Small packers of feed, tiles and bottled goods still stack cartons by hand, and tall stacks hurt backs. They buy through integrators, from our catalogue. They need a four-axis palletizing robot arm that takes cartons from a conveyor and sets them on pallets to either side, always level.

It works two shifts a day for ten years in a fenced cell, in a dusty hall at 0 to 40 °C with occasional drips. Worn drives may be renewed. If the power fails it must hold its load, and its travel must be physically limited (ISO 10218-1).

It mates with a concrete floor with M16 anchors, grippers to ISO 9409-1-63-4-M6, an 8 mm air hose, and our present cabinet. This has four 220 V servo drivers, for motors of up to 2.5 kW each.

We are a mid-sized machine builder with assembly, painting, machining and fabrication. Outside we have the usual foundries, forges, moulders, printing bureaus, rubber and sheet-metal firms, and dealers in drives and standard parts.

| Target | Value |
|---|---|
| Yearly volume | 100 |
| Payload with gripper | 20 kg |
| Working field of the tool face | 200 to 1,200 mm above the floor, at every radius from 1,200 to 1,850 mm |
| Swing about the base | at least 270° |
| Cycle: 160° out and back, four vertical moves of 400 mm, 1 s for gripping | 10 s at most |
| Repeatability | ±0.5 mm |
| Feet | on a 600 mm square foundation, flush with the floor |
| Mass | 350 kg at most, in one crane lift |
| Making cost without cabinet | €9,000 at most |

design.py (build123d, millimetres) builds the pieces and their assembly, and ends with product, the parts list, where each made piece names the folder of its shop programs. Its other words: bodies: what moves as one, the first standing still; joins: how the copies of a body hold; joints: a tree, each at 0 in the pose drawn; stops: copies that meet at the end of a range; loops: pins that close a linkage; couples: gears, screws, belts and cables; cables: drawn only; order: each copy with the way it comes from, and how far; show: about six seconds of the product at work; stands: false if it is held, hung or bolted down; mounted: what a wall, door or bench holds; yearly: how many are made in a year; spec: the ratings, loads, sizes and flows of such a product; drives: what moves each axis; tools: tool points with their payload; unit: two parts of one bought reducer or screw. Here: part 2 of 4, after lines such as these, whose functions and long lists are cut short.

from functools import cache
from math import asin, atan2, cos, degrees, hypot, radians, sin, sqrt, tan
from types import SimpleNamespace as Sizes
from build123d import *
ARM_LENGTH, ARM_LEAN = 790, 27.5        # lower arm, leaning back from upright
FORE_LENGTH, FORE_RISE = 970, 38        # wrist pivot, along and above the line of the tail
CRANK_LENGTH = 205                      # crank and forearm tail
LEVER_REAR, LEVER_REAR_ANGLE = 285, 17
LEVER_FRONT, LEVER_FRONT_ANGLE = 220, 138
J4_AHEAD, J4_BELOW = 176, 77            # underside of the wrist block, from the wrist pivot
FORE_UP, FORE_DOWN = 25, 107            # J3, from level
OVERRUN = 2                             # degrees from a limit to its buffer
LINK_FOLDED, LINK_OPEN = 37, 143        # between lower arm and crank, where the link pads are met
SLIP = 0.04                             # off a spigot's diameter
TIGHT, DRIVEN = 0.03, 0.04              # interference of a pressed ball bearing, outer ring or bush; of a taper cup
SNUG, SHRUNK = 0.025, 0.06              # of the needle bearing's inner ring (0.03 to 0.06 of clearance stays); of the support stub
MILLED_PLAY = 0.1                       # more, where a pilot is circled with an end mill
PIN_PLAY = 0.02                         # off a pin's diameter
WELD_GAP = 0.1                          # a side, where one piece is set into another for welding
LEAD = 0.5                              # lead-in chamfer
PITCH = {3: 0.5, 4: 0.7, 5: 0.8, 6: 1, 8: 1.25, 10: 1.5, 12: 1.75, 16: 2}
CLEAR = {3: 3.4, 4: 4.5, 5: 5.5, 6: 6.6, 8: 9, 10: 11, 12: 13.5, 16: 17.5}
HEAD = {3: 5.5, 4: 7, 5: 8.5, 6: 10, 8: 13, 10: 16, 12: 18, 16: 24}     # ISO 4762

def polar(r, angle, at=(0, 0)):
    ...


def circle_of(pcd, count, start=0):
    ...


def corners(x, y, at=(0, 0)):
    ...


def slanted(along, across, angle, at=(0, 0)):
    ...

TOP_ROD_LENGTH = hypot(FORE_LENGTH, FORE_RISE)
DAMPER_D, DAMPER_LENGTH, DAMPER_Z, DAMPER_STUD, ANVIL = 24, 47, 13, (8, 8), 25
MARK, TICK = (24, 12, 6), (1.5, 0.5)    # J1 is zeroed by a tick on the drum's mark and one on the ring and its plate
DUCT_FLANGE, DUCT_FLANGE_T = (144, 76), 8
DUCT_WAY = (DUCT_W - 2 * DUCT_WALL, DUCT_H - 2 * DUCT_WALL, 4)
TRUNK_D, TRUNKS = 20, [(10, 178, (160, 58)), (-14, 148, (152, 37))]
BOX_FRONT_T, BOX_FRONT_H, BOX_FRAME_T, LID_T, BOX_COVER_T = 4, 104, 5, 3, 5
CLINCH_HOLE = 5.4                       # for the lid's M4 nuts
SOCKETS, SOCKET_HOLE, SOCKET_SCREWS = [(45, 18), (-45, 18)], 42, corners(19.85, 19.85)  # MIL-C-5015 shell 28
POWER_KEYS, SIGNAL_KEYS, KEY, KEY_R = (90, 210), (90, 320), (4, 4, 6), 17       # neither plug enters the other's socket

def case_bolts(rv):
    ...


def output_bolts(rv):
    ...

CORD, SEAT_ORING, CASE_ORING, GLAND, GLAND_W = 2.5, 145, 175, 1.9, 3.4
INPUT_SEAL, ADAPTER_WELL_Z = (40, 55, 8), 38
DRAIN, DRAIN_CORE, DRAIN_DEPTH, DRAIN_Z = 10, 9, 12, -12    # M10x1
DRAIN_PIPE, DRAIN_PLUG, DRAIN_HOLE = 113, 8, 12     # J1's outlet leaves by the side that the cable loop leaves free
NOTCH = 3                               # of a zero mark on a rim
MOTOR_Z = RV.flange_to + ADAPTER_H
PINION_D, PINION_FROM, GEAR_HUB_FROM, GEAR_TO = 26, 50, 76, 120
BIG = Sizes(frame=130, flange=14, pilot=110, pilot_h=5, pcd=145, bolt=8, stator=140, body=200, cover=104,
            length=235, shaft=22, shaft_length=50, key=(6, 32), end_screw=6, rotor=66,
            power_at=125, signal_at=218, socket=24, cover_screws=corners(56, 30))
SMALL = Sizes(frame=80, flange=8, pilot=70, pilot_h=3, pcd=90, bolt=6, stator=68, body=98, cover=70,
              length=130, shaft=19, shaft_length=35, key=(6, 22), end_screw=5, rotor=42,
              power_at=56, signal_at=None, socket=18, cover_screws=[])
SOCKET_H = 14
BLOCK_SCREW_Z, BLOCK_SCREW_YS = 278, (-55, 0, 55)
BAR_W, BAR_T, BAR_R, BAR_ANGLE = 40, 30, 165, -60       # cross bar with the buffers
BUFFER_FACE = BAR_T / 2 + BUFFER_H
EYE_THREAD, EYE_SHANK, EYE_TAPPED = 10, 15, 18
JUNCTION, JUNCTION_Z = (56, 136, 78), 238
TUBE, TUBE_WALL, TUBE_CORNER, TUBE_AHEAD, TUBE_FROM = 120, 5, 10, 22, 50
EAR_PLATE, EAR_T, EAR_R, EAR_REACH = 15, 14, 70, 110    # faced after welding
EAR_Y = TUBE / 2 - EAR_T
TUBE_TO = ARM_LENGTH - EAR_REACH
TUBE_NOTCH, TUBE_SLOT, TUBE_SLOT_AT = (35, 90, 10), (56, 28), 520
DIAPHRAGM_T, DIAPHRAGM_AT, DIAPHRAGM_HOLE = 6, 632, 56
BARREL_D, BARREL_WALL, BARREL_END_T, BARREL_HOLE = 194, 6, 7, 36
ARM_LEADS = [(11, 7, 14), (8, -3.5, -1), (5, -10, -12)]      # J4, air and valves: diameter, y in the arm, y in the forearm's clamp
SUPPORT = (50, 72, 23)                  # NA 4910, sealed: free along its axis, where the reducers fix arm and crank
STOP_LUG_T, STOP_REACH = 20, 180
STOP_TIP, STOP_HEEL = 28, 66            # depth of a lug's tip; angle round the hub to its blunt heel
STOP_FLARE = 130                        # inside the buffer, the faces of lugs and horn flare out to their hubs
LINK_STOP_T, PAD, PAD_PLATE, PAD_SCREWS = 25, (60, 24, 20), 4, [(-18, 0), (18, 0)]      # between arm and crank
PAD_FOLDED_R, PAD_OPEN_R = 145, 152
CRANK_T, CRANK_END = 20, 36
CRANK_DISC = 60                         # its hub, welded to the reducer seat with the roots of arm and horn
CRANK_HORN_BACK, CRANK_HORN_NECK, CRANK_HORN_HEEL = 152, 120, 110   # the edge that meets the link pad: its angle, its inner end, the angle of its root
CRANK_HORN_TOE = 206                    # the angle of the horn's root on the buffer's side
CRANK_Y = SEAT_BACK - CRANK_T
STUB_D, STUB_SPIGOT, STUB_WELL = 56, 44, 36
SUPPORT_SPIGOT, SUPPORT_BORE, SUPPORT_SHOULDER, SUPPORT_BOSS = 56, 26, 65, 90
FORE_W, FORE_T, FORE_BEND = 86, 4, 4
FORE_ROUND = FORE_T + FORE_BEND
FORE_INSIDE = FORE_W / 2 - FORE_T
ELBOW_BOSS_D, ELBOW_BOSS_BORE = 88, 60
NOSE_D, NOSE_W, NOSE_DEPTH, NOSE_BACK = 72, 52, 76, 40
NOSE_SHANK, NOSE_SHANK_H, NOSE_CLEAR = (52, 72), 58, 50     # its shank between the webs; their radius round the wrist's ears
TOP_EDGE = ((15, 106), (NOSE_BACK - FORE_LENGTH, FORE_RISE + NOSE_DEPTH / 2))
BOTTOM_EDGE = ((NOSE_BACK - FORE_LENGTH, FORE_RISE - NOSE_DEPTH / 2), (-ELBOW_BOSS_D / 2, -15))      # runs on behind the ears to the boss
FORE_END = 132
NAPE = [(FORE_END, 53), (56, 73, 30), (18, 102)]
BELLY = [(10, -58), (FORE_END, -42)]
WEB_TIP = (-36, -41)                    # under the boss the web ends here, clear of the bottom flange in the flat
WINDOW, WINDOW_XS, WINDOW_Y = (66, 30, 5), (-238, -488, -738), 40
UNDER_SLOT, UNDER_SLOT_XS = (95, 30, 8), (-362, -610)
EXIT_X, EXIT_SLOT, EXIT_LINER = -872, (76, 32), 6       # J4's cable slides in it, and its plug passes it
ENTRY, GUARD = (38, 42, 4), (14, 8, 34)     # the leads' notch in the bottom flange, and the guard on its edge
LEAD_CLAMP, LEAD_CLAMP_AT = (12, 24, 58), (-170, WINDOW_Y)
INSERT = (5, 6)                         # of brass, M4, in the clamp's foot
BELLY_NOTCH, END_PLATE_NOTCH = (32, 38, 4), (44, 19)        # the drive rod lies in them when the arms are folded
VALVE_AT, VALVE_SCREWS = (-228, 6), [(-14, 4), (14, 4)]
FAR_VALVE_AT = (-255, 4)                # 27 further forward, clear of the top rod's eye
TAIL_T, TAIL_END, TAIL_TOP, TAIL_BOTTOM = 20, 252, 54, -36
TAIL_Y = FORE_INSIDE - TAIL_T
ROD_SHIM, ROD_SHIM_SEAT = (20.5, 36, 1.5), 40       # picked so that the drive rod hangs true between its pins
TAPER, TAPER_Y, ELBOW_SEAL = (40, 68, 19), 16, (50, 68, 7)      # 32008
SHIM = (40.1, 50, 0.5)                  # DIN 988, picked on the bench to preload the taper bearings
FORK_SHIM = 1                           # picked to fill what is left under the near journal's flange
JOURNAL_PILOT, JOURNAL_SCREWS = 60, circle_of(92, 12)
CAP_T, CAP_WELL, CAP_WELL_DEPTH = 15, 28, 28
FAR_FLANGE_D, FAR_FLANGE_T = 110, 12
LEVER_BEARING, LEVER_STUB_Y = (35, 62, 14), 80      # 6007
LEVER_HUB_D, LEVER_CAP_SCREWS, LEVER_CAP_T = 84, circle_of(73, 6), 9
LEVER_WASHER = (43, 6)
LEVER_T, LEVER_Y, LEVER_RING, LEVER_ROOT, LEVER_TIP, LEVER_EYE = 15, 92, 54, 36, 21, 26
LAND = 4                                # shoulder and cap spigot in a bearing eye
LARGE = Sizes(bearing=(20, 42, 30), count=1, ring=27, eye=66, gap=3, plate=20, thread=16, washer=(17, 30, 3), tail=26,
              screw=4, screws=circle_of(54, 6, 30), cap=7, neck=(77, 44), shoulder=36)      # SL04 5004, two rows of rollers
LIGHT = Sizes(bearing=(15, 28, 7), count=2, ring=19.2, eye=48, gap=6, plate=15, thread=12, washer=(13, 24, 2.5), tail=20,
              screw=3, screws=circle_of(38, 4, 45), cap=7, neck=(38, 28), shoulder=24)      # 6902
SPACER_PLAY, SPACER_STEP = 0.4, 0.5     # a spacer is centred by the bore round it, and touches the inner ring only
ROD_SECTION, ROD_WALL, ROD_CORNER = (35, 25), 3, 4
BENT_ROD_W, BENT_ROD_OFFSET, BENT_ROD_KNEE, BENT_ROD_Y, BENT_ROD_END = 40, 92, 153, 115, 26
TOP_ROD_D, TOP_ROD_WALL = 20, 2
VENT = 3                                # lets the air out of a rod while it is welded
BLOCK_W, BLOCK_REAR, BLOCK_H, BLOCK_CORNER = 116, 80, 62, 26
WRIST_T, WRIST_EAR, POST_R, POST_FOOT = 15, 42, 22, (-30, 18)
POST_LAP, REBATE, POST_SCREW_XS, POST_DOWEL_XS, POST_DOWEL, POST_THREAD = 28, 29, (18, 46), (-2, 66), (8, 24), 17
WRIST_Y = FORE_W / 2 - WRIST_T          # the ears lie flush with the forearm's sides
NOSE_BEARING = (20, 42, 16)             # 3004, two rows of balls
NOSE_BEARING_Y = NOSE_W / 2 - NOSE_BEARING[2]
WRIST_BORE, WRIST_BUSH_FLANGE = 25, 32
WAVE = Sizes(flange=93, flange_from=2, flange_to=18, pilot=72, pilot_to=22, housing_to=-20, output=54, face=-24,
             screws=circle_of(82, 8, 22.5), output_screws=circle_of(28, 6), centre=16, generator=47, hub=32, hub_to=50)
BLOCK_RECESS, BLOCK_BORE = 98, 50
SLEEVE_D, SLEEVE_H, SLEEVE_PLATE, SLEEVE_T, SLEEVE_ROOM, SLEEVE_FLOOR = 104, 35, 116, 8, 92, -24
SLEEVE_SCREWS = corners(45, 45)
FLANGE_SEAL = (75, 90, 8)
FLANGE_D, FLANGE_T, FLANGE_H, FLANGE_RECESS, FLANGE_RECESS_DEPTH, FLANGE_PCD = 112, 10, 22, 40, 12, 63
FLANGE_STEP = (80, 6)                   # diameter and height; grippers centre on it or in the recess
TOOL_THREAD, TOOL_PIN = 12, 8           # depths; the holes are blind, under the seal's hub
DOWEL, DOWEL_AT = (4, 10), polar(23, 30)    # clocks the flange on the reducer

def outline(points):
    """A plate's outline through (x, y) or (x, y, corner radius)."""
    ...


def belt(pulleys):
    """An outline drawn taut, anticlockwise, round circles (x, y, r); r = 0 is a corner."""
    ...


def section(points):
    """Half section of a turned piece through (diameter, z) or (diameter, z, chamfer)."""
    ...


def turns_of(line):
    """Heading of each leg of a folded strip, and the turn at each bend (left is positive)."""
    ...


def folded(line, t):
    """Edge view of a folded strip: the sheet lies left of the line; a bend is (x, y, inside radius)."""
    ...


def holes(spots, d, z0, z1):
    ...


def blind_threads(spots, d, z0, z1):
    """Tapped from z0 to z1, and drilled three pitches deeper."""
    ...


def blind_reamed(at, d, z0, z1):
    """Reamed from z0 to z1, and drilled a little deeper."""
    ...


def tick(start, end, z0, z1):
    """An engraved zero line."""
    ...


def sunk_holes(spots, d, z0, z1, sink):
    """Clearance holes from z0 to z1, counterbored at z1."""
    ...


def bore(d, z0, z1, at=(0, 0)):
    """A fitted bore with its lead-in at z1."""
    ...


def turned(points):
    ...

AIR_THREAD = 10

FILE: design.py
def make_barrel_end():
    outer, width = SUPPORT[1] - TIGHT, SUPPORT[2]
    inside = BARREL_D - 2 * BARREL_WALL - 2 * WELD_GAP
    with BuildPart() as end:
        revolve(section([(outer, 0, LEAD), (outer, -width), (SUPPORT_SHOULDER, -width), (SUPPORT_SHOULDER, -width - 4, LEAD),
                         (SUPPORT_BOSS, -width - 4, 1), (SUPPORT_BOSS, -BARREL_END_T - 2), (inside, -BARREL_END_T - 2, LEAD), (inside, -BARREL_END_T),
                         (BARREL_D, -BARREL_END_T, LEAD), (BARREL_D, 0, LEAD)]), Axis.Z)
    return end.part


def make_arm_tube():
    depth, width, corner = TUBE_NOTCH
    with BuildPart() as tube:
        with BuildSketch(Plane.YZ.offset(TUBE_FROM)):
            with Locations((TUBE_AHEAD, 0)):
                RectangleRounded(TUBE, TUBE, TUBE_CORNER)
                RectangleRounded(TUBE - 2 * TUBE_WALL, TUBE - 2 * TUBE_WALL, TUBE_CORNER - TUBE_WALL, mode=Mode.SUBTRACT)
        extrude(amount=TUBE_TO - TUBE_FROM)
        Cylinder(BARREL_D / 2, TUBE, mode=Mode.SUBTRACT)        # saddle
        with BuildSketch(Plane.XZ):                             # room for forearm and tail
            with Locations((TUBE_TO, 0)):
                RectangleRounded(2 * depth, width, corner)
        extrude(amount=TUBE, both=True, mode=Mode.SUBTRACT)
        with BuildSketch(Plane.XZ):                             # hand hole in the rear wall
            with Locations((TUBE_SLOT_AT, 0)):
                SlotOverall(*TUBE_SLOT)
        extrude(amount=TUBE, mode=Mode.SUBTRACT)
    return tube.part


def make_diaphragm():
    inside = TUBE - 2 * TUBE_WALL - 2 * WELD_GAP
    with BuildPart() as plate:
        with BuildSketch():
            RectangleRounded(inside, inside, TUBE_CORNER - TUBE_WALL)
            Circle(DIAPHRAGM_HOLE / 2, mode=Mode.SUBTRACT)
        extrude(amount=DIAPHRAGM_T)
    return plate.part


def make_arm_ear():
    with BuildPart() as ear:
        extrude(belt([(-EAR_REACH, TUBE_AHEAD - TUBE / 2, 0), (0, 0, EAR_R), (-EAR_REACH, TUBE_AHEAD + TUBE / 2, 0)]), EAR_T)
        bore(JOURNAL_PILOT, 0, EAR_T)
        holes(JOURNAL_SCREWS, 6, 0, EAR_T)
    return ear.part


def make_far_ear():
    with BuildPart() as ear:
        add(make_arm_ear())
        mirror(about=Plane.XZ, mode=Mode.REPLACE)
    return ear.part


def make_stop_lug():
    with BuildPart() as lug:
        with BuildSketch():
            add(outline([(BARREL_D / 3, 0), (STOP_FLARE, BUFFER_FACE, 40), (STOP_REACH, BUFFER_FACE, 2), (STOP_REACH, BUFFER_FACE + STOP_TIP, 4),
                         polar(BARREL_D / 2 + 4, STOP_HEEL), polar(BARREL_D / 3, STOP_HEEL)]))
            Circle(BARREL_D / 2, mode=Mode.SUBTRACT)
        extrude(amount=STOP_LUG_T)
    return lug.part


# Where each link pad is screwed on, in the arm's frame: its middle, and the way that it faces.
PAD_SEATS = [(slanted(PAD_FOLDED_R, CRANK_END + PAD[2], -LINK_FOLDED), -LINK_FOLDED - 90),
             (slanted(PAD_OPEN_R, -PAD[2], CRANK_HORN_BACK - LINK_OPEN), CRANK_HORN_BACK - LINK_OPEN + 90)]
PAD_PLANES = [Plane((*at, LINK_STOP_T / 2), x_dir=polar(1, way + 90), z_dir=polar(1, way)) for at, way in PAD_SEATS]
PAD_THREAD = 10


def make_link_stop():
    """Lies on the arm in the crank's plane. The crank meets one pad when the arms fold, its horn the other when they open."""
    half = PAD[0] / 2 + 2
    with BuildPart() as block:
        extrude(outline([(*polar(s * half, way + 90, at), 2) for at, way in PAD_SEATS for s in (-1, 1)]), LINK_STOP_T)
        for plane in PAD_PLANES:
            with Locations(plane):
                blind_threads(PAD_SCREWS, 6, 0, -PAD_THREAD)
    return block.part


def make_crank_plate():
    """The tooth and the horn land flat on the cross bar's buffers."""
    tooth, horn, tip = BAR_ANGLE + FORE_UP + OVERRUN, BAR_ANGLE - FORE_DOWN - OVERRUN, CRANK_LENGTH + CRANK_END
    with BuildPart() as plate:
        with BuildSketch():
            Circle(CRANK_DISC)
            SlotCenterPoint((CRANK_LENGTH / 2, 0), (CRANK_LENGTH, 0), 2 * CRANK_END)
            add(outline([slanted(CRANK_DISC, BUFFER_FACE, tooth), (*slanted(STOP_REACH, BUFFER_FACE, tooth), 4), (CRANK_LENGTH, -CRANK_END / 2)]))
            add(outline([polar(CRANK_DISC - 4, CRANK_HORN_TOE), (*slanted(STOP_FLARE, -BUFFER_FACE, horn), 20),
                         (*slanted(STOP_REACH, -BUFFER_FACE, horn), 4), (*polar(STOP_REACH + 4, CRANK_HORN_BACK), 4),
                         (*polar(CRANK_HORN_NECK, CRANK_HORN_BACK), 20), polar(CRANK_DISC - 4, CRANK_HORN_HEEL)]))
            add(outline([(tip - NOTCH / 2, 0), (tip + NOTCH / 2, -NOTCH), (tip + NOTCH / 2, NOTCH)]), mode=Mode.SUBTRACT)
        extrude(amount=CRANK_T)
        bore(SUPPORT_SPIGOT, 0, CRANK_T)
        holes([(CRANK_LENGTH, 0)], STUB_SPIGOT + 2 * WELD_GAP, 0, CRANK_T)
    return plate.part


def stub_section(stock=0):
    pin, length = LARGE.bearing[0], CRANK_Y - TAIL_Y
    return [(pin, stock, LEAD + stock), (pin, -LARGE.plate), (STUB_WELL, -LARGE.plate), (STUB_WELL, -length - CRANK_T, LEAD),
            (STUB_SPIGOT, -length - CRANK_T, LEAD), (STUB_SPIGOT, -length), (STUB_D, -length, LEAD), (STUB_D, stock, 1 + stock)]


def make_crank_stub():
    """Carries the drive rod's pin out to the middle plane; the nut lies in its well. It is faced after welding."""
    with BuildPart() as stub:
        revolve(section(stub_section()), Axis.Z)
    return stub.part


SUPPORT_COLLAR = CRANK_Y - TUBE / 2
SUPPORT_END = SUPPORT_COLLAR + SUPPORT[2] + 1
SUPPORT_ROUNDS = [(SUPPORT_SPIGOT + SHRUNK, -CRANK_T, SUPPORT_COLLAR), (SUPPORT[0] + SNUG, SUPPORT_COLLAR, SUPPORT_END)]


def support_section(stock=0):
    spigot, d = (size + stock for size, _, _ in SUPPORT_ROUNDS)
    return [(SUPPORT_BORE, -CRANK_T), (spigot, -CRANK_T, 1 + stock / 2), (spigot, SUPPORT_COLLAR, LEAD + stock / 2), (d, SUPPORT_COLLAR),
            (d, SUPPORT_END, 1 + stock / 2), (SUPPORT_BORE, SUPPORT_END)]


def make_support_stub():
    """Ground in one chucking, and pressed into the crank once that is welded and bored."""
    with BuildPart() as stub:
        revolve(section(support_section()), Axis.Z)
    return stub.part


# ================================================================ forearm
def edge_frame(edge):
    """Start, heading and length of the line where a flange's bend leaves the web."""
    (x0, y0), (x1, y1) = edge
    way = degrees(atan2(y1 - y0, x1 - x0))
    return polar(FORE_ROUND, way + 90, (x0, y0)), way, hypot(x1 - x0, y1 - y0)


def along_edge(edge, x):
    (x0, _), way, _ = edge_frame(edge)
    return (x - x0) / cos(radians(way))


def fore_web():
    """The lower bend runs out into the boss's hole. The seam round the boss goes on, right through, across the bottom flange's end,
    so that the boss takes that flange's thrust and its shear from J1's swing."""
    (top, top_way, top_length), (low, low_way, low_length) = edge_frame(TOP_EDGE), edge_frame(BOTTOM_EDGE)
    run_out = [slanted(low_length, v, low_way, low) for v in (0, FORE_T)]
    with BuildSketch() as web:
        add(outline([top, polar(top_length, top_way, top), (-FORE_LENGTH, FORE_RISE), low, *run_out, (0, 0), WEB_TIP, (*BELLY[0], 30), BELLY[1],
                     *NAPE[:2], (NAPE[2][0] + 5, top[1])]))
        with Locations((-FORE_LENGTH, FORE_RISE)):
            Circle(NOSE_CLEAR, mode=Mode.SUBTRACT)
        Circle(ELBOW_BOSS_D / 2 + WELD_GAP, mode=Mode.SUBTRACT)
        with Locations(*[(x, WINDOW_Y) for x in WINDOW_XS]):
            RectangleRounded(*WINDOW, mode=Mode.SUBTRACT)
    return web.sketch


def fore_flange(edge):
    """A flange's flat part, x along the bend and y from the seam; the openings straddle the seam."""
    with BuildSketch() as flange:
        Rectangle(edge_frame(edge)[2], FORE_W / 2 - FORE_ROUND, align=(Align.MIN, Align.MAX))
        if edge == TOP_EDGE:
            with Locations((along_edge(edge, EXIT_X), 0)):
                SlotOverall(*EXIT_SLOT, mode=Mode.SUBTRACT)
        else:
            with Locations(*[(along_edge(edge, x), 0) for x in UNDER_SLOT_XS]):
                RectangleRounded(*UNDER_SLOT, mode=Mode.SUBTRACT)
            with Locations((edge_frame(edge)[2], 0)):
                RectangleRounded(2 * ENTRY[0], *ENTRY[1:], mode=Mode.SUBTRACT)
    return flange.sketch


@cache
def fore_channel():
    with BuildPart() as channel:
        extrude(fore_web(), FORE_T)
        for edge in (TOP_EDGE, BOTTOM_EDGE):
            start, way, length = edge_frame(edge)
            along, out = Vector(*polar(1, way)), Vector(*polar(1, way - 90))
            heel = Plane(start, x_dir=along, z_dir=out) * outline([(0, 0), (length, 0), (length, FORE_T), (0, FORE_T)])
            revolve(heel, Axis((*start, FORE_ROUND), -along), 90)
            extrude(Plane(Vector(*start, FORE_W / 2) + out * FORE_BEND, x_dir=along, z_dir=out) * fore_flange(edge), FORE_T)
    return channel.part


def valve_spots(at):
    return [(at[0] + x, at[1] + y) for x, y in VALVE_SCREWS]


def make_far_channel():
    with BuildPart() as channel:
        add(fore_channel())
        holes(valve_spots(FAR_VALVE_AT), 4, 0, FORE_T)
        holes([LEAD_CLAMP_AT], CLEAR[4], 0, FORE_T)
    return channel.part


def make_near_channel():
    with BuildPart() as channel:
        add(fore_channel())
        mirror(about=Plane.XY, mode=Mode.REPLACE)
        holes(valve_spots(VALVE_AT), 4, -FORE_T, 0)
    return channel.part


def make_nape_strip():
    with BuildPart() as strip:
        extrude(folded(NAPE, FORE_T), 2 * FORE_INSIDE)
    return strip.part


BELLY_WAY = turns_of(BELLY)[0][0]
BELLY_FROM = 8


def make_belly_strip():
    length, (depth, width, corner) = (FORE_END - BELLY[0][0]) / cos(radians(BELLY_WAY)) - BELLY_FROM, BELLY_NOTCH
    with BuildPart() as strip:
        with BuildSketch():
            Rectangle(length, 2 * FORE_INSIDE, align=(Align.MIN, Align.CENTER))
            with Locations((length, 0)):
                RectangleRounded(2 * depth, width, corner, mode=Mode.SUBTRACT)
        extrude(amount=FORE_T)
    return strip.part


END_PLATE_SPAN = (BELLY[1][1] + FORE_T + WELD_GAP, NAPE[0][1] - FORE_T - WELD_GAP)


def make_fore_end_plate():
    with BuildPart() as plate:
        with BuildSketch():
            Rectangle(FORE_INSIDE + TAIL_Y, END_PLATE_SPAN[1] - END_PLATE_SPAN[0], align=Align.MIN)
            with Locations((FORE_INSIDE + TAIL_Y, 0)):
                RectangleRounded(*(2 * v for v in END_PLATE_NOTCH), 4, mode=Mode.SUBTRACT)
        extrude(amount=FORE_T)
    return plate.part


def make_lead_clamp():
    """Stands on the far web; the leads are pushed into its slots, and draw their slack from the lower arm."""
    with BuildPart() as clamp:
        Box(*LEAD_CLAMP, align=(Align.CENTER, Align.CENTER, Align.MIN))
        with BuildSketch(Plane.YZ):
            for d, _, y in ARM_LEADS:
                with Locations((0, FORE_INSIDE - y)):
                    Circle(d / 2)
                    Rectangle(LEAD_CLAMP[1], 0.8 * d, align=(Align.MIN, Align.CENTER))
        extrude(amount=LEAD_CLAMP[0], both=True, mode=Mode.SUBTRACT)
        holes([(0, 0)], INSERT[0], 0, INSERT[1] + 4)
    return clamp.part


def make_tail_plate():
    inside = END_PLATE_SPAN[1] - 2
    with BuildPart() as plate:
        with BuildSketch():
            add(outline([(ELBOW_BOSS_D / 4, TAIL_BOTTOM), (TAIL_END, TAIL_BOTTOM, 44), (TAIL_END, TAIL_TOP, 8), (FORE_END + 10, TAIL_TOP),
                         (FORE_END + 2, inside), (ELBOW_BOSS_D / 2, inside), (ELBOW_BOSS_D / 4, -TAIL_BOTTOM)]))
            Circle(ELBOW_BOSS_D / 2, mode=Mode.SUBTRACT)
        extrude(amount=TAIL_T)
        holes([(CRANK_LENGTH, 0)], ROD_SHIM_SEAT, TAIL_T - ROD_SHIM[2], TAIL_T)     # spot-faced after welding
        bore(LARGE.bearing[0], 0, TAIL_T - ROD_SHIM[2], (CRANK_LENGTH, 0))
    return plate.part


def make_rod_shim():
    inside, outside, t = ROD_SHIM
    with BuildPart() as shim:
        with BuildSketch():
            Circle(outside / 2)
            Circle(inside / 2, mode=Mode.SUBTRACT)
        extrude(amount=t)
    return shim.part


def make_elbow_boss():
    half, seat = FORE_W / 2, TAPER[1] - DRIVEN
    with BuildPart() as boss:
        revolve(section([(seat, -half, LEAD), (ELBOW_BOSS_D, -half, LEAD), (ELBOW_BOSS_D, half, LEAD), (seat, half, LEAD), (seat, TAPER_Y),
                         (ELBOW_BOSS_BORE, TAPER_Y), (ELBOW_BOSS_BORE, -TAPER_Y), (seat, -TAPER_Y)]), Axis.Z)
    return boss.part


def nose_outline():
    half, end = NOSE_SHANK_H / 2, NOSE_SHANK[1]
    return belt([(0, 0, NOSE_D / 2), (NOSE_SHANK[0], -half, 0), (end, -half, 0), (end, half, 0), (NOSE_SHANK[0], half, 0)])

def make_nose():
    """A tongue between the wrist's ears, with a wider shank that is welded between the webs."""
    half = NOSE_W / 2
    with BuildPart() as nose:
        extrude(nose_outline(), half, both=True)
        with Locations((NOSE_SHANK[0], 0, 0)):
            Box(NOSE_SHANK[1] - NOSE_SHANK[0], NOSE_SHANK_H, 2 * FORE_INSIDE, align=(Align.MIN, Align.CENTER, Align.CENTER))
        holes([(0, 0)], LARGE.shoulder, -half, half)
        for s in (-1, 1):
            bore(NOSE_BEARING[1] - TIGHT, s * NOSE_BEARING_Y, s * half)
    return nose.part


# ================================================================ elbow journals and lever; z runs outward from the middle plane
# The tips meet in the middle plane under the tie bolt; the shoulders bear on the cones through the shims.
# That sets the preload whatever the fork's width: the far flange seats on its ear, and the near one on a shim.
JOURNAL_SHOULDER = TAPER_Y + TAPER[2] + SHIM[2]
JOURNAL_NOSE = [(TAPER[0], 0, 1), (TAPER[0], JOURNAL_SHOULDER), (ELBOW_SEAL[0], JOURNAL_SHOULDER, LEAD), (ELBOW_SEAL[0], EAR_Y),
                (JOURNAL_PILOT - SLIP, EAR_Y, LEAD)]
CAP_FROM, CAP_Y = TUBE / 2 + FORK_SHIM, TUBE / 2 + CAP_T
TIE_BOLT, TIE_THREAD, JOURNAL_SINK = 70, 28, 7
LEVER_STUB_END = LEVER_STUB_Y + 2 * LEVER_BEARING[2]


def make_near_journal():
    with BuildPart() as journal:
        revolve(section([(CLEAR[16], 0), *JOURNAL_NOSE, (JOURNAL_PILOT - SLIP, CAP_FROM), (2 * EAR_R, CAP_FROM, LEAD), (2 * EAR_R, CAP_Y, 2),
                         (CAP_WELL, CAP_Y, LEAD), (CAP_WELL, CAP_Y - CAP_WELL_DEPTH), (CLEAR[16], CAP_Y - CAP_WELL_DEPTH)]), Axis.Z)
        sunk_holes(JOURNAL_SCREWS, 6, CAP_FROM, CAP_Y, JOURNAL_SINK + CAP_T - FAR_FLANGE_T)
    return journal.part


def make_fork_shim():
    with BuildPart() as shim:
        with BuildSketch():
            Circle(EAR_R - 1)
            Circle(JOURNAL_PILOT / 2 + 0.25, mode=Mode.SUBTRACT)
        extrude(amount=FORK_SHIM)
        holes(JOURNAL_SCREWS, CLEAR[6], 0, FORK_SHIM)
    return shim.part


FAR_FLANGE_Y, FAR_END = TUBE / 2 + FAR_FLANGE_T, LEVER_STUB_END - 0.5
FAR_JOURNAL = [(0, 0), *JOURNAL_NOSE, (JOURNAL_PILOT - SLIP, TUBE / 2), (FAR_FLANGE_D, TUBE / 2, LEAD), (FAR_FLANGE_D, FAR_FLANGE_Y, 1),
               (LEVER_WASHER[0], FAR_FLANGE_Y), (LEVER_WASHER[0], LEVER_STUB_Y, LEAD), (LEVER_BEARING[0], LEVER_STUB_Y),
               (LEVER_BEARING[0], FAR_END, 1), (0, FAR_END)]


def make_far_journal():
    with BuildPart() as journal:
        revolve(section(FAR_JOURNAL), Axis.Z)
        sunk_holes(JOURNAL_SCREWS, 6, TUBE / 2, FAR_FLANGE_Y, JOURNAL_SINK)
        blind_threads([(0, 0)], 16, 0, TIE_THREAD)
        blind_threads([(0, 0)], 8, FAR_END, FAR_END - 18)
    return journal.part


def make_lever_plate():
    rear, front = LEVER_REAR_ANGLE, LEVER_FRONT_ANGLE
    with BuildPart() as plate:
        with BuildSketch():
            Circle(LEVER_RING)
            add(outline([slanted(u, v, rear) for u, v in ((0, -LEVER_ROOT), (LEVER_REAR - 20, -LEVER_TIP), (LEVER_REAR - 20, LEVER_TIP), (0, LEVER_ROOT))]))
            add(belt([(*slanted(0, -LEVER_ROOT, front), 0), (*polar(LEVER_FRONT, front), LEVER_EYE), (*slanted(0, LEVER_ROOT, front), 0)]))
            Circle(LEVER_HUB_D / 2 + WELD_GAP, mode=Mode.SUBTRACT)
            with Locations(polar(LEVER_REAR, rear)):
                Circle(LARGE.eye / 2, mode=Mode.SUBTRACT)
        extrude(amount=LEVER_T)
        bore(LIGHT.bearing[0], 0, LEVER_T, polar(LEVER_FRONT, front))
    return plate.part


LEVER_HUB_H = 2 * LAND + 2 * LEVER_BEARING[2]


def make_lever_hub():
    seat = LEVER_BEARING[1]
    with BuildPart() as hub:
        revolve(section([(seat - 7, 0, LEAD), (LEVER_HUB_D, 0, LEAD), (LEVER_HUB_D, LEVER_HUB_H, LEAD), (seat, LEVER_HUB_H, LEAD),
                         (seat, LAND), (seat - 7, LAND)]), Axis.Z)
        blind_threads(LEVER_CAP_SCREWS, 4, LEVER_HUB_H, LEVER_HUB_H - 10)
    return hub.part


def make_lever_cap():
    seat = LEVER_BEARING[1]
    with BuildPart() as cap:
        revolve(section([(0, LEVER_CAP_T - 4), (seat - 7, LEVER_CAP_T - 4), (seat - 7, -LAND), (seat - SLIP, -LAND, LEAD), (seat - SLIP, 0),
                         (LEVER_HUB_D, 0, 0.3), (LEVER_HUB_D, LEVER_CAP_T, 0.5), (0, LEVER_CAP_T)]), Axis.Z)
        sunk_holes(LEVER_CAP_SCREWS, 4, 0, LEVER_CAP_T, 4.5)
    return cap.part


def make_lever_washer():
    d, t = LEVER_WASHER
    return turned([(CLEAR[8], 0), (d, 0, LEAD), (d, t, LEAD), (18, t), (CLEAR[8], t - (18 - CLEAR[8]) / 2)])


# ================================================================ rods and pivots
def eye_height(size):
    return 2 * LAND + size.count * size.bearing[2]


def eye_features(size):
    top = eye_height(size)
    holes([(0, 0)], size.shoulder, 0, top)
    bore(size.bearing[1], LAND, top)
    blind_threads(size.screws, size.screw, top, top - 2.5 * size.screw)


def rod_eye(size):
    length, width = size.neck
    with BuildPart() as eye:
        with BuildSketch() as plan:
            Circle(size.eye / 2)
            Rectangle(length, width, align=(Align.MIN, Align.CENTER))
            fillet(plan.vertices().filter_by_position(Axis.X, 1, length - 1).filter_by_position(Axis.Y, 1, width)
                   + plan.vertices().filter_by_position(Axis.X, 1, length - 1).filter_by_position(Axis.Y, -width, -1), 12)
        extrude(amount=eye_height(size))
        eye_features(size)
    return eye.part


def make_drive_rod_eye():
    return rod_eye(LARGE)


def make_top_rod_eye():
    return rod_eye(LIGHT)


def make_pivot_boss():
    top = eye_height(LARGE)
    with BuildPart() as boss:
        revolve(section([(0, 0), (LARGE.eye, 0, LEAD), (LARGE.eye, top, LEAD), (0, top)]), Axis.Z)
        eye_features(LARGE)
    return boss.part


def cap_section(size):
    seat = size.bearing[1] - SLIP
    return [(0, 1), (size.shoulder, 1), (size.shoulder, -LAND), (seat, -LAND, LEAD), (seat, 0), (size.eye, 0, 0.3),
            (size.eye, size.cap, 0.5), (0, size.cap)]


def pivot_cap(size):
    """Its spigot holds the outer rings; the middle thread jacks it off the pin, and is shut by a screw."""
    with BuildPart() as cap:
        revolve(section(cap_section(size)), Axis.Z)
        sunk_holes(size.screws, size.screw, 0, size.cap, size.screw + 0.2)
        holes([(0, 0)], 6, 0, size.cap)
    return cap.part


def make_large_cap():
    return pivot_cap(LARGE)


def make_light_cap():
    return pivot_cap(LIGHT)


def pin_grip(size):
    return size.gap + LAND + size.count * size.bearing[2] + size.plate


SPANNER_HOLE = 3


def pin(shank, grip, thread, tail, head, high=LAND):
    """z = 0 under the head; two holes in the head take a pin spanner."""
    d, neck, relief = shank - PIN_PLAY, thread - 3, 2 * PITCH[thread]
    with BuildPart() as piece:
        revolve(section([(0, high), (head, high, LEAD), (head, 0, 0.3), (d, 0), (d, relief - grip, LEAD), (neck, relief - grip),
                         (neck, -grip), (thread, -grip), (thread, -grip - tail, 1.5), (0, -grip - tail)]), Axis.Z)
        holes(circle_of(shank - 7, 2), SPANNER_HOLE, high - LAND, high)
    return piece.part


def make_large_pin():
    return pin(LARGE.bearing[0], pin_grip(LARGE), LARGE.thread, LARGE.tail, LARGE.ring - 1)


def make_light_pin():
    return pin(LIGHT.bearing[0], pin_grip(LIGHT), LIGHT.thread, LIGHT.tail, int(LIGHT.ring))


def make_wrist_pin():
    """Its head slides in the near ear and bears on the inner ring, so the fork's width doesn't count."""
    return pin(NOSE_BEARING[0], (FORE_W + NOSE_W) / 2, LARGE.thread, LARGE.tail, WRIST_BORE - PIN_PLAY, (FORE_W - NOSE_W) / 2)


def pivot_spacer(size, ring):
    inside, outside, length = size.bearing[0] + 0.1, size.shoulder - SPACER_PLAY, size.gap + LAND
    return turned([(inside, 0, 0.3), (outside, 0, 0.3), (outside, length - SPACER_STEP, 0.3), (ring, length - SPACER_STEP), (ring, length),
                   (inside, length, LEAD)])


def make_large_spacer():
    return pivot_spacer(LARGE, LARGE.ring - 1)


def make_light_spacer():
    return pivot_spacer(LIGHT, int(LIGHT.ring))


def make_wrist_spacer():
    """A flanged bush, pressed into the far ear from inside; the ear lies between its flange and the washer."""
    inside, ring, flange = NOSE_BEARING[0], LARGE.ring - 1, WRIST_Y - NOSE_W / 2
    end = flange + WRIST_T
    return turned([(inside, 0, LEAD), (ring, 0), (ring, SPACER_STEP), (WRIST_BUSH_FLANGE, SPACER_STEP, 0.3), (WRIST_BUSH_FLANGE, flange, 0.3),
                   (WRIST_BORE + TIGHT, flange), (WRIST_BORE + TIGHT, end, LEAD), (inside, end, 0.3)])


def make_nose_sleeve():
    inside, ring, outside, length = NOSE_BEARING[0] + 0.1, LARGE.ring - 1, LARGE.shoulder - SPACER_PLAY, 2 * NOSE_BEARING_Y
    return turned([(inside, 0, LEAD), (ring, 0), (ring, SPACER_STEP), (outside, SPACER_STEP, 0.3), (outside, length - SPACER_STEP, 0.3),
                   (ring, length - SPACER_STEP), (ring, length), (inside, length, LEAD)])


def make_drive_rod():
    with BuildPart() as rod:
        with BuildSketch(Plane.YZ.offset(LARGE.neck[0])):
            RectangleRounded(*ROD_SECTION, ROD_CORNER)
            RectangleRounded(*(v - 2 * ROD_WALL for v in ROD_SECTION), ROD_CORNER - ROD_WALL, mode=Mode.SUBTRACT)
        extrude(amount=ARM_LENGTH - 2 * LARGE.neck[0])
        holes([(ARM_LENGTH / 2, 0)], VENT, -ROD_SECTION[1], 0)
    return rod.part


def make_top_rod():
    with BuildPart() as rod:
        with BuildSketch(Plane.YZ.offset(LIGHT.neck[0])):
            Circle(TOP_ROD_D / 2)
            Circle(TOP_ROD_D / 2 - TOP_ROD_WALL, mode=Mode.SUBTRACT)
        extrude(amount=TOP_ROD_LENGTH - 2 * LIGHT.neck[0])
        holes([(TOP_ROD_LENGTH / 2, 0)], VENT, -TOP_ROD_D, 0)
    return rod.part


def make_bent_rod():
    """Bowed to pass the shoulder when the arm leans forward."""
    line = [(0, 0), (BENT_ROD_KNEE, -BENT_ROD_OFFSET, 10), (ARM_LENGTH - BENT_ROD_KNEE, -BENT_ROD_OFFSET, 10), (ARM_LENGTH, 0)]
    ways, turns = turns_of(line)
    half, mitre = BENT_ROD_W / 2, BENT_ROD_W / 2 / cos(radians(turns[0] / 2))
    outer, inner = ([polar(half, ways[0] + s, line[0]), (*polar(mitre, ways[0] / 2 + s, line[1]), 10),
                     (*polar(mitre, ways[2] / 2 + s, line[2]), 10), polar(half, ways[2] + s, line[3])] for s in (-90, 90))
    with BuildPart() as rod:
        with BuildSketch():
            add(outline(outer + inner[::-1]))
            with Locations(line[0], line[3]):
                Circle(BENT_ROD_END)
        extrude(amount=LARGE.plate)
        bore(LARGE.bearing[0], LARGE.plate, 0)
        bore(LARGE.bearing[0], 0, LARGE.plate, line[3])
    return rod.part


# ================================================================ wrist
REBATE_WALL = Plane((0, BLOCK_W / 2 - WRIST_T, BLOCK_H - POST_LAP / 2), x_dir=(1, 0, 0), z_dir=(0, 1, 0))
POST_SCREWS, POST_DOWELS, DOWEL_DEPTH = [(x, 0) for x in POST_SCREW_XS], [(x, 0) for x in POST_DOWEL_XS], POST_DOWEL[1] / 2 + 1


def block_outline():
    half = BLOCK_W / 2
    return outline([(-half, -half, BLOCK_CORNER), (BLOCK_REAR, -half), (BLOCK_REAR, half), (-half, half, BLOCK_CORNER)])


def make_wrist_block():
    with BuildPart() as block:
        extrude(block_outline(), BLOCK_H)
        with Locations((0, BLOCK_W / 2, BLOCK_H)):
            Box(2 * BLOCK_REAR, WRIST_T, REBATE, align=(Align.CENTER, Align.MAX, Align.MAX), mode=Mode.SUBTRACT)
        with Locations(REBATE_WALL):
            blind_threads(POST_SCREWS, 8, 0, -POST_THREAD)
            for at in POST_DOWELS:
                bore(POST_DOWEL[0], -DOWEL_DEPTH, 0, at)
        holes([(0, 0)], BLOCK_BORE, 0, BLOCK_H)
        bore(SMALL.pilot, BLOCK_H - SMALL.pilot_h - 1, BLOCK_H)
        bore(BLOCK_RECESS, WAVE.flange_to, 0)
        bore(WAVE.pilot, WAVE.pilot_to + 1, WAVE.flange_to)
        blind_threads(circle_of(SMALL.pcd, 4, 45), SMALL.bolt, BLOCK_H, BLOCK_H - 15)
        blind_threads(WAVE.screws, 5, WAVE.flange_to, WAVE.flange_to + 12)
        blind_threads(SLEEVE_SCREWS, 6, 0, 15)
    return block.part


HEEL = BLOCK_REAR - J4_AHEAD            # the block's rear face and its top, from the wrist pivot
BLOCK_TOP = BLOCK_H - J4_BELOW


def make_wrist_ear():
    with BuildPart() as ear:
        extrude(belt([(HEEL, BLOCK_TOP, 0), (HEEL, -J4_BELOW, 0), (HEEL + 20, -J4_BELOW, 0), (0, 0, WRIST_EAR)]), WRIST_T)
        bore(WRIST_BORE, 0, WRIST_T)
    return ear.part


POST_SCREW_SPOTS, POST_DOWEL_SPOTS = ([(x - J4_AHEAD, BLOCK_TOP - POST_LAP / 2) for x in xs] for xs in (POST_SCREW_XS, POST_DOWEL_XS))


def make_wrist_post():
    """Stands in the block's rebate, beside the motor, and takes the top rod. The dowels carry its moment."""
    (x, y), sole = polar(LEVER_FRONT, LEVER_FRONT_ANGLE), BLOCK_TOP - POST_LAP
    with BuildPart() as post:
        extrude(belt([(x + POST_FOOT[0], sole, 0), (HEEL - 4, sole, 0), (HEEL - 4, BLOCK_TOP, 0), (x + POST_FOOT[1], BLOCK_TOP + 40, 0),
                      (x, y, POST_R)]), WRIST_T)
        bore(LIGHT.bearing[0], WRIST_T, 0, (x, y))
        holes(POST_SCREW_SPOTS, CLEAR[8], 0, WRIST_T)
        for at in POST_DOWEL_SPOTS:
            bore(POST_DOWEL[0], 0, WRIST_T, at)
    return post.part


SLEEVE_PILOT, SLEEVE_SPIGOT = BLOCK_RECESS - SLIP - MILLED_PLAY, WAVE.flange_from - 0.5
SLEEVE_NOTCH = ((0, SLEEVE_D / 2 - 1), (0, SLEEVE_D / 2 + 2))       # J4's zero, on the far side
FLANGE_TICK = ((SLEEVE_D / 2 - 2, 0), (FLANGE_D / 2 + 2, 0))


def make_wrist_sleeve():
    _, seal, width = FLANGE_SEAL
    with BuildPart() as sleeve:
        with BuildSketch():
            RectangleRounded(SLEEVE_PLATE, SLEEVE_PLATE, 14)
        extrude(amount=-SLEEVE_T)
        with BuildSketch():
            Circle(SLEEVE_D / 2)
        extrude(amount=-SLEEVE_H)
        with BuildSketch():
            Circle(SLEEVE_PILOT / 2)
        extrude(amount=SLEEVE_SPIGOT)
        holes([(0, 0)], SLEEVE_ROOM, SLEEVE_FLOOR, SLEEVE_SPIGOT)
        holes([(0, 0)], seal - 6, -SLEEVE_H, 0)
        bore(seal, width - SLEEVE_H, -SLEEVE_H)
        holes(SLEEVE_SCREWS, CLEAR[6], -SLEEVE_T, 0)
        tick(*SLEEVE_NOTCH, -SLEEVE_H, NOTCH - SLEEVE_H)
    return sleeve.part


def make_tool_flange():
    """z = 0 is the tool face: ISO 9409-1-63-4-M6."""
    hub, pilot, (step, high) = FLANGE_SEAL[0], WAVE.centre - SLIP, FLANGE_STEP
    with BuildPart() as flange:
        revolve(section([(0, FLANGE_RECESS_DEPTH), (FLANGE_RECESS, FLANGE_RECESS_DEPTH), (FLANGE_RECESS, 0, LEAD), (step, 0, LEAD),
                         (step, high), (FLANGE_D, high, 1.5),
                         (FLANGE_D, FLANGE_T, 1), (hub, FLANGE_T), (hub, FLANGE_H, 1), (pilot, FLANGE_H), (pilot, FLANGE_H + 2, LEAD),
                         (0, FLANGE_H + 2)]), Axis.Z)
        holes(WAVE.output_screws, CLEAR[5], FLANGE_RECESS_DEPTH, FLANGE_H)
        blind_threads(circle_of(FLANGE_PCD, 4, 45), 6, 0, TOOL_THREAD)
        blind_reamed((FLANGE_PCD / 2, 0), 6, 0, TOOL_PIN)
        blind_reamed(DOWEL_AT, DOWEL[0], FLANGE_H, FLANGE_H - DOWEL[1] / 2)
        tick(*FLANGE_TICK, FLANGE_T - TICK[1], FLANGE_T)
    return flange.part


# ================================================================ bought parts
def hexagon(across, z0, z1, mode=Mode.ADD):
    extrude(Plane.XY.offset(z0) * outline(circle_of(across / cos(radians(30)), 6)), z1 - z0, mode=mode)


def shank(d, length):
    tip = min(0.12 * d, 0.6)
    return [(0, -length), (d, -length, tip), (d, 0)]


@cache
def cap_screw(d, length):  # ISO 4762
    with BuildPart() as screw:
        revolve(section(shank(d, length) + [(HEAD[d], 0), (HEAD[d], d, d / 10), (0, d)]), Axis.Z)
        hexagon({3: 2.5, 4: 3, 5: 4, 6: 5, 8: 6, 10: 8, 12: 10, 16: 14}[d], 0.45 * d, d, Mode.SUBTRACT)
    return screw.part


@cache
def button_screw(d, length):  # ISO 7380
    head, high, key = {4: (7.6, 2.2, 2.5), 5: (9.5, 2.75, 3), 6: (10.5, 3.3, 4)}[d]
    with BuildPart() as screw:
        revolve(section(shank(d, length) + [(head, 0), (head, 0.15 * high), (0.88 * head, 0.45 * high), (0.46 * head, high), (0, high)]), Axis.Z)
        hexagon(key, 0.4 * high, high, Mode.SUBTRACT)
    return screw.part


def countersunk_screw(length):  # ISO 10642 M8
    with BuildPart() as screw:
        revolve(section(shank(8, length)[:2] + [(8, -4.96), (17.9, 0), (0, 0)]), Axis.Z)
        hexagon(5, -3.5, 0, Mode.SUBTRACT)
    return screw.part


def dowel(d, length):  # ISO 2338
    return turned([(0, 0), (d, 0, d / 10), (d, length, d / 10), (0, length)])


def hex_nut(d, across, high):  # ISO 4032, ISO 4035
    with BuildPart() as nut:
        hexagon(across, 0, high)
        holes([(0, 0)], d, 0, high)
    return nut.part


def clinch_nut():
    return turned([(4, -0.9), (CLINCH_HOLE, -0.9), (CLINCH_HOLE, 0), (7.9, 0), (7.9, 2), (4, 2)])


def heat_insert(d, outside, length):
    return turned([(d, 0), (outside, 0), (outside, -length), (d, -length)])


def clinch_stud(d, length):
    return turned([(0, 0), (d, 0), (d, length, d / 10), (0, length)])


def levelling_screw():  # ISO 4017 M16x20
    with BuildPart() as bolt:
        revolve(section(shank(16, 20) + [(0, 0)]), Axis.Z)
        hexagon(24, 0, 10)
    return bolt.part


def locknut(d):  # ISO 7040
    across, high, total = {12: (18, 10.8, 14.4), 16: (24, 14.8, 19.6)}[d]
    with BuildPart() as nut:
        hexagon(across, 0, high)
        revolve(section([(0, high), (0.94 * across, high), (0.8 * across, total), (0, total)]), Axis.Z)
        holes([(0, 0)], d, 0, total)
    return nut.part


def plain_ring(inside, outside, width):
    return turned([(inside, 0), (outside, 0), (outside, width), (inside, width)])


def sealed_bearing(inside, outside, width):
    """Inner ring, and outer ring with its balls and seals."""
    split, race = inside + 0.32 * (outside - inside), outside - 0.32 * (outside - inside)
    return (plain_ring(inside, split, width),
            turned([(split + 0.1, 0.3), (race, 0.3), (race, 0), (outside, 0), (outside, width), (race, width), (race, width - 0.3),
                    (split + 0.1, width - 0.3)]))


def roller_bearing(inside, outside, width):
    """Inner ring with its ribs, and outer ring with the rollers that they guide and the seals."""
    race, ribs, rim, lip = inside + 4, inside + 7, outside - 6, 3
    return (turned([(inside, 0), (ribs, 0), (ribs, lip), (race, lip), (race, width - lip), (ribs, width - lip), (ribs, width), (inside, width)]),
            turned([(ribs + 0.1, 0.3), (rim, 0.3), (rim, 0), (outside, 0), (outside, width), (rim, width), (rim, width - 0.3), (ribs + 0.1, width - 0.3),
                    (ribs + 0.1, width - lip - 0.03), (race + 0.1, width - lip - 0.03), (race + 0.1, lip + 0.03), (ribs + 0.1, lip + 0.03)]))


def needle_bearing(inside, outside, width):
    """Plain inner ring, and outer ring with its needles and seals."""
    race, ribs = inside + 8, outside - 6
    return (turned([(inside, 0), (race, 0), (race, width, 1), (inside, width)]),
            turned([(race + 0.1, 1), (ribs, 1), (ribs, 0), (outside, 0), (outside, width), (ribs, width), (ribs, width - 1), (race + 0.1, width - 1)]))


def taper_bearing(inside, outside, width):
    """Cone with its rollers, and cup; z = 0 is the cup's back face."""
    return (turned([(inside, 1), (outside - 13, 1), (outside - 5.1, width - 4), (outside - 12, width), (inside, width)]),
            turned([(outside - 13.4, 0), (outside, 0), (outside, width - 4), (outside - 5, width - 4)]))


def lip_seal(inside, outside, width):
    """The lip is drawn a little into its shaft."""
    return turned([(inside + 3, 0), (outside, 0), (outside, width, 0.4), (outside - 3, width), (outside - 3, 2), (inside + 5, 2),
                   (inside + 4, width - 1), (inside + 1, width - 1), (inside - 0.2, width - 2.5), (inside + 3, 2)])


def o_ring(inside):
    with BuildPart() as ring:
        Torus((inside + CORD) / 2, CORD / 2)
    return ring.part


def reducer_case(rv):
    with BuildPart() as case:
        pilot = rv.pilot - SLIP
        revolve(section([(rv.output + 0.1, rv.case_from), (pilot, rv.case_from, 1), (pilot, rv.flange_from), (rv.flange, rv.flange_from, LEAD),
                         (rv.flange, rv.flange_to, LEAD), (pilot, rv.flange_to), (pilot, rv.back, LEAD), (rv.output + 0.1, rv.back),
                         (rv.output + 0.1, rv.back - 14), (rv.output + 10.1, rv.back - 19), (rv.output + 10.1, rv.case_from + 19),
                         (rv.output + 0.1, rv.case_from + 14)]), Axis.Z)
        holes(case_bolts(rv), CLEAR[8], rv.flange_from, rv.flange_to)
    return case.part


def reducer_output(rv):
    """The carrier with its cycloid discs, held in the case by the two main bearings."""
    d = rv.output - SLIP
    with BuildPart() as output:
        revolve(section([(62, 0), (d, 0, LEAD), (d, rv.case_from + 14), (d + 10, rv.case_from + 19), (d + 10, rv.back - 19), (d, rv.back - 14),
                         (d, rv.back, 1), (rv.centre, rv.back), (rv.centre, 12), (62, 12)]), Axis.Z)
        sunk_holes(output_bolts(rv), 12, 0, rv.back, rv.back - rv.bolt_seat)
        holes([(0, 0)], INPUT_SEAL[0] + 4, GEAR_HUB_FROM - 3, rv.back)
    return output.part


def keyed_bore(motor, z0, z1):
    holes([(0, 0)], motor.shaft, z0, z1)
    with Locations((motor.shaft / 2, 0, (z0 + z1) / 2)):
        Box(motor.key[0] - 0.4, motor.key[0], z1 - z0, mode=Mode.SUBTRACT)


def input_gear():
    with BuildPart() as gear:
        revolve(section([(CLEAR[6], PINION_FROM), (PINION_D, PINION_FROM, 1), (PINION_D, GEAR_HUB_FROM - 1), (INPUT_SEAL[0], GEAR_HUB_FROM - 1, 1.5),
                         (INPUT_SEAL[0], GEAR_TO, LEAD), (CLEAR[6], GEAR_TO)]), Axis.Z)
        keyed_bore(BIG, MOTOR_Z - BIG.shaft_length, GEAR_TO)
    return gear.part


def servo_case(m):
    """z = 0 is the flange's face; the sockets point to -y."""
    bolts, notch = circle_of(m.pcd, 4, 45), m.frame / 2 - m.pcd / sqrt(8) + HEAD[m.bolt] / 2 + 2

    def barrel(width):
        with BuildSketch() as plan:
            Rectangle(width, width)
            with Locations(*corners(m.frame / 2, m.frame / 2)):
                RectangleRounded(2 * notch, 2 * notch, 0.6 * notch, mode=Mode.SUBTRACT)
        return plan.sketch

    with BuildPart() as case:
        with BuildSketch():
            RectangleRounded(m.frame, m.frame, m.frame / 13)
        extrude(amount=m.flange)
        for z0, z1, width in ((m.flange, 2 * m.flange, m.frame), (2 * m.flange, m.stator, m.frame - 3), (m.stator, m.body, m.frame)):
            extrude(Plane.XY.offset(z0) * barrel(width), z1 - z0)
        revolve(section([(0, -m.pilot_h), (m.pilot - SLIP, -m.pilot_h, LEAD), (m.pilot - SLIP, 0), (0, 0)]), Axis.Z)
        revolve(section([(0, m.body), (m.cover, m.body), (m.cover, m.length, 4), (0, m.length)]), Axis.Z)
        for z, wall in ((m.power_at, m.frame / 2), (m.signal_at, m.cover / 2)):
            if z:
                with BuildSketch(Plane.XZ.offset(wall - 8)):
                    with Locations((0, z)):
                        Rectangle(m.socket + 5, m.socket + 5)
                extrude(amount=10)
                with BuildSketch(Plane.XZ.offset(wall)):
                    with Locations((0, z)):
                        Circle(m.socket / 2)
                extrude(amount=SOCKET_H)
        journal, brake = m.shaft + 3.1, 0.7 * m.frame
        revolve(section([(0, -m.pilot_h), (journal, -m.pilot_h), (journal, m.flange + 2), (m.rotor + 1, m.flange + 2), (m.rotor + 1, m.stator - 10),
                         (journal, m.stator - 10), (journal, m.stator), (brake, m.stator), (brake, m.body - 6), (m.shaft, m.body - 6),
                         (m.shaft, m.body), (m.cover - 8, m.body), (m.cover - 8, m.length - 5), (0, m.length - 5)]), Axis.Z, mode=Mode.SUBTRACT)
        holes(bolts, CLEAR[m.bolt], 0, m.flange)
        if m.cover_screws:
            holes(m.cover_screws, 4, m.body - 10, m.body)
    return case.part


def servo_rotor(m):
    """Shaft, magnets and parallel key."""
    journal, (key, key_length) = m.shaft + 3, m.key
    with BuildPart() as rotor:
        revolve(section([(0, -m.shaft_length), (m.shaft - PIN_PLAY, -m.shaft_length, LEAD), (m.shaft - PIN_PLAY, -m.pilot_h - 1), (journal, -m.pilot_h - 1),
                         (journal, m.flange + 2.1), (m.rotor, m.flange + 4), (m.rotor, m.stator - 12), (journal, m.stator - 10.1), (journal, m.stator),
                         (m.shaft - 4, m.stator), (m.shaft - 4, m.body), (10, m.body), (10, m.length - 14), (0, m.length - 14)]), Axis.Z)
        with BuildSketch(Plane.YZ.offset(m.shaft / 2 - 3)):
            with Locations((0, key_length / 2 + 2 - m.shaft_length)):
                SlotOverall(key_length, key - SLIP, rotation=90)
        extrude(amount=5.5)
        holes([(0, 0)], m.end_screw, -m.shaft_length, 18 - m.shaft_length)
    return rotor.part


def servo_brake(m):
    return turned([(m.shaft - 3.8, m.stator + 4), (0.7 * m.frame, m.stator + 4), (0.7 * m.frame, m.body - 6), (m.shaft - 3.8, m.body - 6)])


def servo_encoder(m):
    return turned([(10.2, m.body), (48, m.body), (48, m.length - 9), (0, m.length - 9), (0, m.length - 13), (10.2, m.length - 13)])


def wave_case():
    with BuildPart() as case:
        pilot, inside = WAVE.pilot - SLIP, WAVE.output + 0.1
        revolve(section([(inside, WAVE.housing_to), (WAVE.pilot, WAVE.housing_to, LEAD), (WAVE.pilot, WAVE.flange_from), (WAVE.flange, WAVE.flange_from, LEAD),
                         (WAVE.flange, WAVE.flange_to, LEAD), (pilot, WAVE.flange_to), (pilot, WAVE.pilot_to, LEAD), (inside - 3, WAVE.pilot_to),
                         (inside - 3, 0), (inside, 0), (inside, -10), (inside + 8, -14), (inside, -18)]), Axis.Z)
        holes(WAVE.screws, CLEAR[5], WAVE.flange_from, WAVE.flange_to)
    return case.part


def wave_output():
    """Flexspline on the inner ring of the crossed-roller bearing."""
    d = WAVE.output
    with BuildPart() as output:
        revolve(section([(0, WAVE.face + 3), (WAVE.centre, WAVE.face + 3), (WAVE.centre, WAVE.face, LEAD), (d, WAVE.face, LEAD), (d, -18), (d + 8, -14), (d, -10),
                         (d, -8), (d - 3.2, -8), (d - 3.2, WAVE.flange_to), (WAVE.generator + 0.4, WAVE.flange_to), (WAVE.generator + 0.4, -6), (0, -6)]), Axis.Z)
        holes(WAVE.output_screws, 5, WAVE.face, WAVE.face + 13)
        holes([DOWEL_AT], DOWEL[0], WAVE.face, WAVE.face + DOWEL[1] / 2 + 1)
    return output.part


GENERATOR_FROM = 8


def wave_generator():
    with BuildPart() as generator:
        revolve(section([(CLEAR[5], GENERATOR_FROM), (WAVE.generator, GENERATOR_FROM, 1), (WAVE.generator, WAVE.flange_to), (WAVE.hub, WAVE.flange_to),
                         (WAVE.hub, WAVE.hub_to, LEAD), (CLEAR[5], WAVE.hub_to)]), Axis.Z)
        keyed_bore(SMALL, BLOCK_H - SMALL.shaft_length, WAVE.hub_to)
    return generator.part


def motor_plug(socket, length, outlet=None):
    """Screws onto a motor's socket; z = 0 is the socket's end. An angled one has its outlet toward +x."""
    head = max(length - 16, 12)
    with BuildPart() as plug:
        revolve(section([(socket, -10), (socket + 10, -10, 1), (socket + 10, 10, 1), (socket + 2, 10), (socket + 2, head), (socket + 6, head),
                         (socket + 6, length, 1), (0, length), (0, 0), (socket, 0)]), Axis.Z)
        if outlet:
            with BuildSketch(Plane.YZ):
                with Locations((0, length - 9)):
                    Circle(8)
            extrude(amount=outlet)
    return plug.part


WRIST_OUTLET = Plane((0, 0, 12), x_dir=(1, 0, 0), z_dir=(0, *polar(1, 60)))      # 30 degrees up


def wrist_plug():
    with BuildPart() as plug:
        add(motor_plug(SMALL.socket, 16))
        with BuildSketch(WRIST_OUTLET):
            Circle(8)
        extrude(amount=WRIST_PLUG)
    return plug.part


def plug_cap():
    d = BIG.socket + 6
    return turned([(0, 0), (d, 0), (d, -1), (d + 8, -1, 1), (d + 8, 17, 3), (0, 17)])


def base_socket(keys):
    with BuildPart() as socket:
        with BuildSketch():
            RectangleRounded(51, 51, 5)
        extrude(amount=3)
        revolve(section([(0, -18), (SOCKET_HOLE - 1, -18), (SOCKET_HOLE - 1, 0), (44, 0), (44, 24, 1), (0, 24)]), Axis.Z)
        holes(SOCKET_SCREWS, CLEAR[4], 0, 3)
        with Locations(*[Rot(0, 0, a) * Pos(KEY_R, 0, 24) for a in keys]):
            Box(*(v + 0.4 for v in KEY), align=(Align.CENTER, Align.CENTER, Align.MAX), mode=Mode.SUBTRACT)
    return socket.part


def conduit_plug(keys):
    with BuildPart() as plug:
        revolve(section([(44, 10), (52, 10, 1.5), (52, 34, 1.5), (43, 34), (43, 58), (46, 58), (46, 80, 2), (0, 80), (0, 24), (44, 24)]), Axis.Z)
        hexagon(48, 40, 48)
        hexagon(50, 62, 74)
        with Locations(*[Rot(0, 0, a) * Pos(KEY_R, 0, 24) for a in keys]):
            Box(*KEY, align=(Align.CENTER, Align.CENTER, Align.MAX))
    return plug.part


def air_fitting():
    with BuildPart() as fitting:
        revolve(section([(8, -16), (AIR_THREAD, -16), (AIR_THREAD, 0), (16, 0), (16, 18), (13, 18), (13, 21), (18, 21), (18, 23), (8, 23)]), Axis.Z)
        hexagon(19, 0, 7)
        holes([(0, 0)], 8, 0, 7)
    return fitting.part


def grease_nipple():  # DIN 71412 M6
    with BuildPart() as nipple:
        revolve(section([(0, -5.5), (6, -5.5, LEAD), (6, 3), (4, 4), (4, 6), (6.5, 7.5), (4, 10), (0, 10)]), Axis.Z)
        hexagon(7, 0, 3)
    return nipple.part


def drain_plug():  # DIN 906 M10x1
    with BuildPart() as plug:
        revolve(section(shank(DRAIN, DRAIN_PLUG) + [(0, 0)]), Axis.Z)
        hexagon(5, -4, 0, Mode.SUBTRACT)
    return plug.part


def drain_cap():
    with BuildPart() as cap:
        hexagon(14, -6, 4)
        holes([(0, 0)], DRAIN, -6, 0)
    return cap.part


def eye_bolt():  # EN 1677-1, M10
    """The ring turns into the pull on its captive socket screw. The two are drawn in one"""
    with BuildPart() as bolt:
        revolve(section(shank(EYE_THREAD, EYE_SHANK) + [(25, 0), (25, 7), (16, 11), (0, 11)]), Axis.Z)
        with Locations(Pos(0, 0, 24) * Rot(90, 0, 0)):
            Torus(17.5, 5)
        hexagon(6, 6, 14, Mode.SUBTRACT)
    return bolt.part


def buffer(d, height, stud, length):
    return turned(shank(stud, length) + [(d, 0), (d, height, 2), (0, height)])


def crash_damper():
    """z = 0 is its foot; the nose is tapped."""
    with BuildPart() as damper:
        revolve(section(shank(*DAMPER_STUD) + [(DAMPER_D, 0, LEAD), (DAMPER_D, DAMPER_LENGTH, LEAD), (0, DAMPER_LENGTH)]), Axis.Z)
        holes([(0, 0)], 5, DAMPER_LENGTH - 7, DAMPER_LENGTH)
    return damper.part


def link_pad():
    with BuildPart() as pad:
        with BuildSketch():
            RectangleRounded(*PAD[:2], 3)
        extrude(amount=PAD[2])
        sunk_holes(PAD_SCREWS, 6, 0, PAD[2], PAD[2] - PAD_PLATE)
    return pad.part

def edge_guard():
    """x = 0 is the sheet's edge."""
    depth, thick, length = GUARD
    with BuildPart() as guard:
        with BuildSketch():
            add(belt([(thick / 2 - depth, thick / 2, 0), (thick / 2 - depth, -thick / 2, 0), (0, 0, thick / 2)]))
            Rectangle(depth, FORE_T - 0.2, align=(Align.MAX, Align.CENTER), mode=Mode.SUBTRACT)
        extrude(amount=length / 2, both=True)
    return guard.part


def grommet(hole, wall, inside):
    return turned([(inside, -2), (hole + 6, -2, 1), (hole + 6, 0), (hole, 0), (hole, wall), (hole + 6, wall), (hole + 6, wall + 2, 1), (inside, wall + 2)])


def exit_liner():
    length, width = EXIT_SLOT
    with BuildPart() as liner:
        for z, high, lip in ((-2, 2, 6), (0, FORE_T, 0), (FORE_T, 2, 6)):
            with BuildSketch(Plane.XY.offset(z)):
                SlotOverall(length + lip, width + lip)
                SlotOverall(length - 2 * EXIT_LINER, width - 2 * EXIT_LINER, mode=Mode.SUBTRACT)
            extrude(amount=high)
        rims = liner.faces().sort_by(Axis.Z)
        fillet(rims[0].inner_wires()[0].edges() + rims[-1].inner_wires()[0].edges(), 3)
    return liner.part


TAG_T, TAG_REACH = 1, 22


def earth_lug():
    with BuildPart() as lug:
        extrude(belt([(0, 0, 5.5), (TAG_REACH - 3, 0, 3)]), TAG_T)
        with Locations((TAG_REACH - 4, 0, 2.5)):
            Cylinder(2.4, 8, rotation=(0, 90, 0))
        holes([(0, 0)], 6.4, 0, TAG_T)
    return lug.part


def cable_insert():
    """Grips the trunks where the rolling loop begins."""
    with BuildPart() as insert:
        with BuildSketch():
            RectangleRounded(*DUCT_WAY)
            with Locations(*[(lane, 0) for lane, _, _ in TRUNKS]):
                Circle(TRUNK_D / 2, mode=Mode.SUBTRACT)
        extrude(amount=DUCT_FLANGE_T + BOX_FRONT_T)
    return insert.part


def junction_block():
    """z runs from the rear plate into the drum."""
    depth, width, height = JUNCTION
    with BuildPart() as block:
        with BuildSketch():
            RectangleRounded(width, height, 4)
        extrude(amount=depth)
        holes(JUNCTION_THREADS, 6, 0, 14)
    return block.part


JUNCTION_THREADS = [(y, BLOCK_SCREW_Z - JUNCTION_Z - JUNCTION[2] / 2) for y in BLOCK_SCREW_YS]
VALVE_BODY, VALVE_COIL, VALVE_SOCKET = (100, 30, 21), (36, 38, 27), (40, 23, 14)
FAR_VALVE_H, FAR_VALVE_INLET, FAR_SOCKET_Z = 23, 6, 11
